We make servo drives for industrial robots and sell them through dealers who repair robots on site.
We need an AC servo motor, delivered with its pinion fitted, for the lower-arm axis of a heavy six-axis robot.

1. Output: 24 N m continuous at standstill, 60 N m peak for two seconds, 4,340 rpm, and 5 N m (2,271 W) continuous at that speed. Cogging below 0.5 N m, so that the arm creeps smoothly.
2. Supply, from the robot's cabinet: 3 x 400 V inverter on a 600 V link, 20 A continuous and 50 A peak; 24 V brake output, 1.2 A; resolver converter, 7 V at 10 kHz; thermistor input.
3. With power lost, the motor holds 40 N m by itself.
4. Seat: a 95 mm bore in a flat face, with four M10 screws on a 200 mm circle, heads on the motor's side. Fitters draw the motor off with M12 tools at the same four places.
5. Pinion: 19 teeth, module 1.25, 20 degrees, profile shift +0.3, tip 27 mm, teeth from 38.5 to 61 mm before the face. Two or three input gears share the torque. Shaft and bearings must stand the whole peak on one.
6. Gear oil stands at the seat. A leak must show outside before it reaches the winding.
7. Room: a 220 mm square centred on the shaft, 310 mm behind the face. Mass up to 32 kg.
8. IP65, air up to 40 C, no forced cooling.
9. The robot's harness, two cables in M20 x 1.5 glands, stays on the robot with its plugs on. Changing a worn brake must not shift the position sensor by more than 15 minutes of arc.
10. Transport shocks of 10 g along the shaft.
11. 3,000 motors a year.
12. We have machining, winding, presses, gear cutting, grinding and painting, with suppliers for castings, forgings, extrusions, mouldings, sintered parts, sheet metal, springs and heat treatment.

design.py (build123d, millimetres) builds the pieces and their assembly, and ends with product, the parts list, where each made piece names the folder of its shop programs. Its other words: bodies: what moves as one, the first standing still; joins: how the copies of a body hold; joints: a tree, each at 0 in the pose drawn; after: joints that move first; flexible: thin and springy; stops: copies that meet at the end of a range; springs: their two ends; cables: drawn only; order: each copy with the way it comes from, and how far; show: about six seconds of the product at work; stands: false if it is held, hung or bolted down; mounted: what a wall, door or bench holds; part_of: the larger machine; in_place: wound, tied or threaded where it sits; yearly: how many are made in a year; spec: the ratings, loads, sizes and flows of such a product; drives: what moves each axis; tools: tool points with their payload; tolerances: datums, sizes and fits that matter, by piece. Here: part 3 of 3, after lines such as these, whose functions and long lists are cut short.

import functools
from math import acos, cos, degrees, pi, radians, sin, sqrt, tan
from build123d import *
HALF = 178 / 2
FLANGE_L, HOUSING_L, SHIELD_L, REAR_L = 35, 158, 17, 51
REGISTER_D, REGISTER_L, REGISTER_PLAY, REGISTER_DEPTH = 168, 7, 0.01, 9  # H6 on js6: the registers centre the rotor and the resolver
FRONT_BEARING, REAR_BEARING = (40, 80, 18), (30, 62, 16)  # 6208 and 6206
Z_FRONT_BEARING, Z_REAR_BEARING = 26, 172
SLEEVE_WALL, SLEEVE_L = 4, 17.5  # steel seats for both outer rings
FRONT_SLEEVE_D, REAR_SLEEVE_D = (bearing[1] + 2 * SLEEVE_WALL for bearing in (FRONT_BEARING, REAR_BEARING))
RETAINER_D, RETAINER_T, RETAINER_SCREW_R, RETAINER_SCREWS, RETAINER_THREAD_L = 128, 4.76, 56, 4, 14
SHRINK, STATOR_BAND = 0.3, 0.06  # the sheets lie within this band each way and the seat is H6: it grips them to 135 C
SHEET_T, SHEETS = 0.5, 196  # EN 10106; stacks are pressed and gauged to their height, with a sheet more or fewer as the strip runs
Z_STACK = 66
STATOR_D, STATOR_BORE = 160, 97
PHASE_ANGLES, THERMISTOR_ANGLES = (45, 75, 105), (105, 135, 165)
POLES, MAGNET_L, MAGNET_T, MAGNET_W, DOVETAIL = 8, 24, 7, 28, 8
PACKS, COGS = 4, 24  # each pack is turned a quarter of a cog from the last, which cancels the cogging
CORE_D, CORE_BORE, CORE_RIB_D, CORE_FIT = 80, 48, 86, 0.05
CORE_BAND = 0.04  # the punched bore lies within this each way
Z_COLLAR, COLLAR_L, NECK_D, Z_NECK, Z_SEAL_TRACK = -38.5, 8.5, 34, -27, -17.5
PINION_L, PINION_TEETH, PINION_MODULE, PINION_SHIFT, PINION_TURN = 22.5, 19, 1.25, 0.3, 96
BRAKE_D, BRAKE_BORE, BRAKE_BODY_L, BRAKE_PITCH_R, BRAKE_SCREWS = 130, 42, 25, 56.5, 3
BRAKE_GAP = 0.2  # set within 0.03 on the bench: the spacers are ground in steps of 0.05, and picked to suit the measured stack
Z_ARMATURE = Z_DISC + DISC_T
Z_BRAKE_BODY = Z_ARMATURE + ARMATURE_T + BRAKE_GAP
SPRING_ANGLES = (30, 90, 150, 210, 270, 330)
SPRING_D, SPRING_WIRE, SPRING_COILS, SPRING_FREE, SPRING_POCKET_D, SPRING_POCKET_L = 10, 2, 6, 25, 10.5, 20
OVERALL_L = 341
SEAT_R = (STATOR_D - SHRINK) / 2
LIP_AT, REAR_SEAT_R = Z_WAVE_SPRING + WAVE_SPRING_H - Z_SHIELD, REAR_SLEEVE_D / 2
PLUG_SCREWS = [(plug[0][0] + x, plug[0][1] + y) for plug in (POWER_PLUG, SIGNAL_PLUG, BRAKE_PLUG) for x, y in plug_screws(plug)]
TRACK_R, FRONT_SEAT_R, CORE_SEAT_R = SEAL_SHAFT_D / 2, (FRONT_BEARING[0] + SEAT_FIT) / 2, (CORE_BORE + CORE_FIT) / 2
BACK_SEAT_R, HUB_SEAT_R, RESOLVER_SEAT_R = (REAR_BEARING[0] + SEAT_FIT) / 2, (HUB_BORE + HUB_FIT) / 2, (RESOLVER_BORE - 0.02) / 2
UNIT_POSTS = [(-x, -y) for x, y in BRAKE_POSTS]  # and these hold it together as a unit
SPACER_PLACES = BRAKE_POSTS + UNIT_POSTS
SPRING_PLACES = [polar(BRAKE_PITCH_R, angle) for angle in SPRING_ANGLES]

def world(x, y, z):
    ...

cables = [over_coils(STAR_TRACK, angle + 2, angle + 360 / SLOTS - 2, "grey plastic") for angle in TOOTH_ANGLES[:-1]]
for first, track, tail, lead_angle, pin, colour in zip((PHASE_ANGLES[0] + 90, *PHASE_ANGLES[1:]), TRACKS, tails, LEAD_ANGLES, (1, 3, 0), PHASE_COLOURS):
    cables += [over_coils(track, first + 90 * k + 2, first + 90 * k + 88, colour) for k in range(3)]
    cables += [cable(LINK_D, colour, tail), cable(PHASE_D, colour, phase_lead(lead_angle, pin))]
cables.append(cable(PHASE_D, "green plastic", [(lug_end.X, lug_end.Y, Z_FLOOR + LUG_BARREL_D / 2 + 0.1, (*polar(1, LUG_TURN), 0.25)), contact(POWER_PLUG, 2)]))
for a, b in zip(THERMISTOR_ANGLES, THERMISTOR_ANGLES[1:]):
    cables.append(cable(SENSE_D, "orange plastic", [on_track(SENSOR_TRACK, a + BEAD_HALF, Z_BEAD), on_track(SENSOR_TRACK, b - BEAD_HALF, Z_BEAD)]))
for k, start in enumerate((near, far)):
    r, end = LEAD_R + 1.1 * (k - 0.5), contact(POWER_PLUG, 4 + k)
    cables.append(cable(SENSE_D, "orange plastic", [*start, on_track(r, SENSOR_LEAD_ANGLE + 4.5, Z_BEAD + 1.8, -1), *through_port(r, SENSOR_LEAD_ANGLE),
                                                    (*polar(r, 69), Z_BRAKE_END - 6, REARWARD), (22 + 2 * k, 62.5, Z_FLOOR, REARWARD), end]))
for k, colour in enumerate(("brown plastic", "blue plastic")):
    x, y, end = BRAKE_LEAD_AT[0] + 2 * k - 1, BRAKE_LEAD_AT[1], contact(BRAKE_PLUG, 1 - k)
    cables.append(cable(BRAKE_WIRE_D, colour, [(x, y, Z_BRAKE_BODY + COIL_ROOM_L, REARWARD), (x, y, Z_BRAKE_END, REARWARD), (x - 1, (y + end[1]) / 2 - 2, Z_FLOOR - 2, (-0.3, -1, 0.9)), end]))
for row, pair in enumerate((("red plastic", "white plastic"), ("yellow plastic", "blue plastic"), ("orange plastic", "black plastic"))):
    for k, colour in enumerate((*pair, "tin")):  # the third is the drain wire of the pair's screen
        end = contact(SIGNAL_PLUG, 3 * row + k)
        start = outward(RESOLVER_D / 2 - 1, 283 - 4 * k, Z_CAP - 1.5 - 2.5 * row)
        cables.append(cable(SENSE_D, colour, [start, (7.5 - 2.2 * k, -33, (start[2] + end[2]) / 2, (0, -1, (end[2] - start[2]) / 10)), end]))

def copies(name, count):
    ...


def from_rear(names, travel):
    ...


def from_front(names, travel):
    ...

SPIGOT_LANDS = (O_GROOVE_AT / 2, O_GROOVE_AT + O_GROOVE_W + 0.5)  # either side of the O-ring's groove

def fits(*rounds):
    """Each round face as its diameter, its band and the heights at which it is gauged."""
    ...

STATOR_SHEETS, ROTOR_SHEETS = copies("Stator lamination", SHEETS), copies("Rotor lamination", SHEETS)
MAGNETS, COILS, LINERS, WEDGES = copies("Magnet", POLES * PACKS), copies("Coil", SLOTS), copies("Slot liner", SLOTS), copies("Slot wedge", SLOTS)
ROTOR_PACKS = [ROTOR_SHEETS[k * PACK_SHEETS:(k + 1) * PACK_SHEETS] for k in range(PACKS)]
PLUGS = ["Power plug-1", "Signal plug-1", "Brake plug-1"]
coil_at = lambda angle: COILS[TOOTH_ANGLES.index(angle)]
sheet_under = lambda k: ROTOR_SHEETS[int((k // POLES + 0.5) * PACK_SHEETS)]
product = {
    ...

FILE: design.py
    "joins": [
        *[[a, b, "weld"] for a, b in zip(STATOR_SHEETS, STATOR_SHEETS[1:])],  # six laser seams
        *[[sheet, "Housing-1", "press"] for sheet in STATOR_SHEETS],  # shrunk in
        ["Front sleeve-1", "Front flange-1", "press"],  # shrunk in
        ["Rear sleeve-1", "Bearing shield-1", "press"],
        ["Resolver cap-1", "Resolver stator-1", "glue"],  # a bead of silicone
        *[[a, b, "glue"] for pack in ROTOR_PACKS for a, b in zip(pack, pack[1:])],  # the strip's bonding varnish, baked under pressure
        *[[name, "Shaft-1", "glue"] for name in ("Pinion screw-1", "Resolver nut-1")],  # thread locker
        *[[sheet, "Shaft-1", "press"] for sheet in ROTOR_SHEETS],  # pressed on warm, a pack at a time
        *[[name, "Shaft-1", "press"] for name in ("Pinion-1", "Balance ring-1", "Balance ring-2", "Front inner ring-1", "Rear inner ring-1", "Brake hub-1")],
        *[[name, "Front flange-1", "press"] for name in ("Outer seal-1", "Inner seal-1")],
        *[[name, sheet_under(k), "glue"] for k, name in enumerate(MAGNETS)],
        ["Rotor band-1", MAGNETS[0], "glue"],
        *[[name, "Coil former-2", "tie"] for name in COILS],  # wound tight over both formers and the tooth
        *[[f"Thermistor-{k + 1}", coil_at(angle), "glue"] for k, angle in enumerate(THERMISTOR_ANGLES)],
        *[[name, "Rear potting-1", "glue"] for name in (*LINERS, *WEDGES, *copies("Lead crimp", 3))],
        ["Front potting-1", "Housing-1", "glue"],
        ["Rear potting-1", "Housing-1", "glue"],
        ["Brake coil-1", "Brake body-1", "glue"],
        ["Dowel-1", "Front flange-1", "press"],
        ["Dowel-2", "Bearing shield-1", "press"],
        ["Dowel-3", "Bearing shield-1", "press"],
        ["Dowel-4", "Bearing shield-1", "press"],
    ],
    "joints": [
        {"name": "brake", "type": "slide", "on": "frame", "moves": "armature", "at": world(0, 0, Z_ARMATURE), "axis": [0, 1, 0], "range": [0, BRAKE_GAP]},
        {"name": "shaft", "type": "hinge", "on": "frame", "moves": "rotor", "at": world(0, 0, Z_FRONT_BEARING), "axis": [0, 1, 0], "after": {"brake": BRAKE_GAP}},
    ],
    "stops": [
        {"joint": "brake", "at": 0, "between": ["Armature-1", "Friction disc-1"]},
        {"joint": "brake", "at": BRAKE_GAP, "between": ["Armature-1", "Brake body-1"]},
    ],
    "springs": [{"copy": f"Brake spring-{k + 1}", "from": ["armature", world(*place, Z_BRAKE_BODY - BRAKE_GAP)], "to": ["frame", world(*place, Z_BRAKE_BODY + SPRING_POCKET_L)]}
                for k, place in enumerate(SPRING_PLACES)],
    # Warm, it gives 1.28 N m an ampere, and 60 N m at 50 A. It holds 24 N m for good at 19 A, with 215 W in the copper and the winding near 110 C.
    # The iron's loss takes that down to the type's 5 N m at 4,340 rpm: 2,271 W at the shaft from 4.7 A, with 366 V induced.
    # Six springs of 255 N on two linings hold 45 N m. The coil pulls 2,280 N when hot at 21.6 V, and lifts up to a gap of 0.4.
    "drives": [{"joint": "shaft", "by": [COILS[0], MAGNETS[0]], "rated": 24, "peak": 60, "speed": 4340 * 6, "brake": True}],
    "tools": [{"on": "Pinion-1", "at": world(0, 0, Z_COLLAR - PINION_L / 2), "payload_kg": 0}],
    "cables": cables,
    "order": [
        {"group": "stator", "steps": [
            {"put": STATOR_SHEETS[:1]},
            *[from_rear([sheet], 5) for sheet in STATOR_SHEETS[1:]],
            from_front(["Coil former-1"], 10),
            from_rear(["Coil former-2"], 10),
            from_rear(LINERS, 120),
            {"put": COILS, "in_place": "wound"},
            from_rear(WEDGES, 130),
            from_rear([*copies("Thermistor", 3), *copies("Lead crimp", 3)], 10),
        ]},
        *[{"group": f"pack {k + 1}", "steps": [
            {"put": pack[:1]},
            *[from_rear([sheet], 5) for sheet in pack[1:]],
            from_rear(MAGNETS[k * POLES:(k + 1) * POLES], 30),
        ]} for k, pack in enumerate(ROTOR_PACKS)],
        {"group": "rotor", "steps": [
            {"put": ["Shaft-1"]},
            from_front(["Pinion-1"], 30),  # 32 kN, before any bearing is on
            from_front(["Pinion screw-1"], 60),
            from_rear(["Balance ring-1"], 220),
            {"put": ["Core key-1"], "from": [-1, 0, 0], "travel": 30},
            *[from_rear([f"@pack {k + 1}"], 215) for k in range(PACKS)],  # pressed on at 100 C
            from_rear(["Balance ring-2"], 115),
            {"put": ["Rotor band-1"], "in_place": "wound"},
            from_rear(["Rear inner ring-1", "Rear outer ring-1"], 110),
            from_rear(["Rear circlip-1"], 90),
            {"put": ["Hub key-1"], "from": [-1, 0, 0], "travel": 10},
            from_rear(["Brake hub-1"], 90),
            from_rear(["Hub circlip-1"], 65),
        ]},
        {"group": "flange", "steps": [
            {"put": ["Front flange-1"]},
            from_rear(["Dowel-1"], 20),
            from_rear(["Front sleeve-1"], 25),  # with the flange at 150 C; its bore is ground when cold
            from_rear(["Front inner ring-1", "Front outer ring-1"], 25),
            from_rear(["Bearing retainer-1"], 10),
            from_rear(copies("Retainer screw", RETAINER_SCREWS), 20),
            from_rear(["O-ring-1"], 10),
        ]},
        {"group": "drive end", "steps": [
            {"put": ["@rotor"]},
            from_front(["@flange"], 115),  # pressed on by a tube that reaches the inner ring through the throat
            from_front(["Front circlip-1"], 90),
            from_front(["Inner seal-1"], 85),
        ]},
        {"group": "shield", "steps": [
            {"put": ["Bearing shield-1"]},
            from_front(["Rear sleeve-1"], 25),  # with the shield at 150 C; its bore is ground when cold
            from_front(["Wave spring-1", "O-ring-2", "Dowel-2"], 30),
            from_rear(["O-ring-3", "Dowel-3", "Dowel-4"], 35),
        ]},
        {"group": "brake", "steps": [  # built on its back, with the disc centred on a mandrel, and tested for gap and torque
            {"put": ["Brake body-1"]},
            from_front(["Brake coil-1", *copies("Brake spring", len(SPRING_ANGLES)), *copies("Brake spacer", len(SPACER_PLACES))], 25),
            from_front(["Armature-1"], 20),
            from_front(["Friction disc-1"], 10),
            from_front(["Counter plate-1"], 10),
            from_front(copies("Brake unit screw", len(UNIT_POSTS)), 35),
        ]},
        {"group": "gland plate", "steps": [
            {"put": ["Gland plate-1"]},
            {"put": copies("Gland", 2), "from": [1, 0, 0], "travel": 10},
        ]},
        {"group": "rear housing", "steps": [
            {"put": ["Rear housing-1"]},
            from_rear(copies("Window grommet", 2), 20),
        ]},
        {"put": ["Housing-1"]},
        from_rear(["@stator"], 145),  # with the housing at 150 C
        {"put": ["Front potting-1", "Rear potting-1"], "in_place": "poured"},  # one fill from the rear, on a plug and mandrel; the registers are turned after it
        from_front(["@drive end"], 245),
        from_front(copies("Flange screw", 4), 60),
        from_rear(["@shield"], 110),
        from_rear(copies("Shield screw", 4), 40),
        from_rear(["Lead bung-1"], 35),
        from_rear(["@brake"], 85),
        from_rear(copies("Brake screw", BRAKE_SCREWS), 60),
        from_rear(["@rear housing"], 70),
        from_rear(copies("Rear screw", 4), 70),
        from_rear(["Resolver rotor-1", "Resolver stator-1"], 40),
        from_rear(["Resolver nut-1", *copies("Resolver clamp", 3), *PLUGS, "Earth lug-1"], 30),
        from_rear(["Earth washer-1"], 30),
        from_rear([*copies("Clamp screw", 3), *copies("Plug screw", len(PLUG_SCREWS)), "Earth screw-1"], 30),
        from_rear(["Resolver cap-1", "Cover gasket-1"], 30),
        from_rear(["Connection cover-1"], 30),
        from_rear(copies("Cover screw", 4), 45),
        *[{"put": names, "from": [1, 0, 0], "travel": 35} for names in (["Plate gasket-1"], ["@gland plate"], copies("Seal washer", 4), copies("Plate screw", 4))],
        from_front(["Outer seal-1"], 65),
        {"put": ["Vent washer-1"], "from": [0, 0, 1], "travel": 5},
        {"put": ["Vent-1", "Vent filter-1"], "from": [0, 0, 1], "travel": 15},
    ],
    "show": [
        {"move": {"brake": BRAKE_GAP}, "seconds": 0.4},
        {"move": {"shaft": 720}, "seconds": 2.2},
        {"move": {"shaft": 180}, "seconds": 1.8},
        {"move": {"shaft": 360}, "seconds": 1.2},
        {"move": {"brake": 0}, "seconds": 0.4},
    ],
    "tolerances": {
        "Front flange": fits((REGISTER_D - REGISTER_PLAY, "js6", *[FLANGE_L + z for z in SPIGOT_LANDS]), (FRONT_SLEEVE_D, "H6", Z_FRONT_BEARING + SLEEVE_L / 2)),
        "Bearing shield": fits((REGISTER_D - REGISTER_PLAY, "js6", *[-z for z in SPIGOT_LANDS], *[SHIELD_L + z for z in SPIGOT_LANDS]), (REAR_SLEEVE_D, "H6", LIP_AT - SLEEVE_L / 2)),
        "Housing": fits((REGISTER_D, "H6", REGISTER_DEPTH / 2, HOUSING_L - REGISTER_DEPTH / 2), (2 * SEAT_R, "H6", HOUSING_L / 2)),
        "Rear housing": fits((REGISTER_D, "H6", REGISTER_DEPTH / 2)),
        "Stator lamination": fits((STATOR_D, [-STATOR_BAND, STATOR_BAND], SHEET_T / 2)),
        "Rotor lamination": fits((CORE_BORE, [-CORE_BAND, CORE_BAND], SHEET_T / 2)),
        "Shaft": fits((2 * FRONT_SEAT_R, "js5", Z_FRONT_BEARING + FRONT_BEARING[2] / 2), (2 * CORE_SEAT_R, "js5", Z_STACK), (2 * BACK_SEAT_R, "js5", Z_REAR_BEARING + REAR_BEARING[2] / 2)),
    },
    "spec": {
        "size": [2 * HALF, OVERALL_L, None],
        "grams": 27500,
        "volts": 400,
        "watts": 2271,
        "ip": 65,  # an estimate; it holds with the harness or the bungs in the glands
        "mates": [["Front flange-1", "PCD 200"]],
        # The pinion's force is that of one mesh, the worst for shaft and bearings; the host's reducer shares it among its input gears
        "loads": [{"joint": "shaft", "newton_metres": 60}, {"on": "Pinion-1", "newtons": 5400, "way": [1, 0, 0], "at": world(0, 0, Z_COLLAR - PINION_L / 2)}],
        "work": [{"drive": "brake", "by": "motor", "out": "brake", "travel": BRAKE_GAP, "newtons": 0, "rated": 2280}],
    },
}
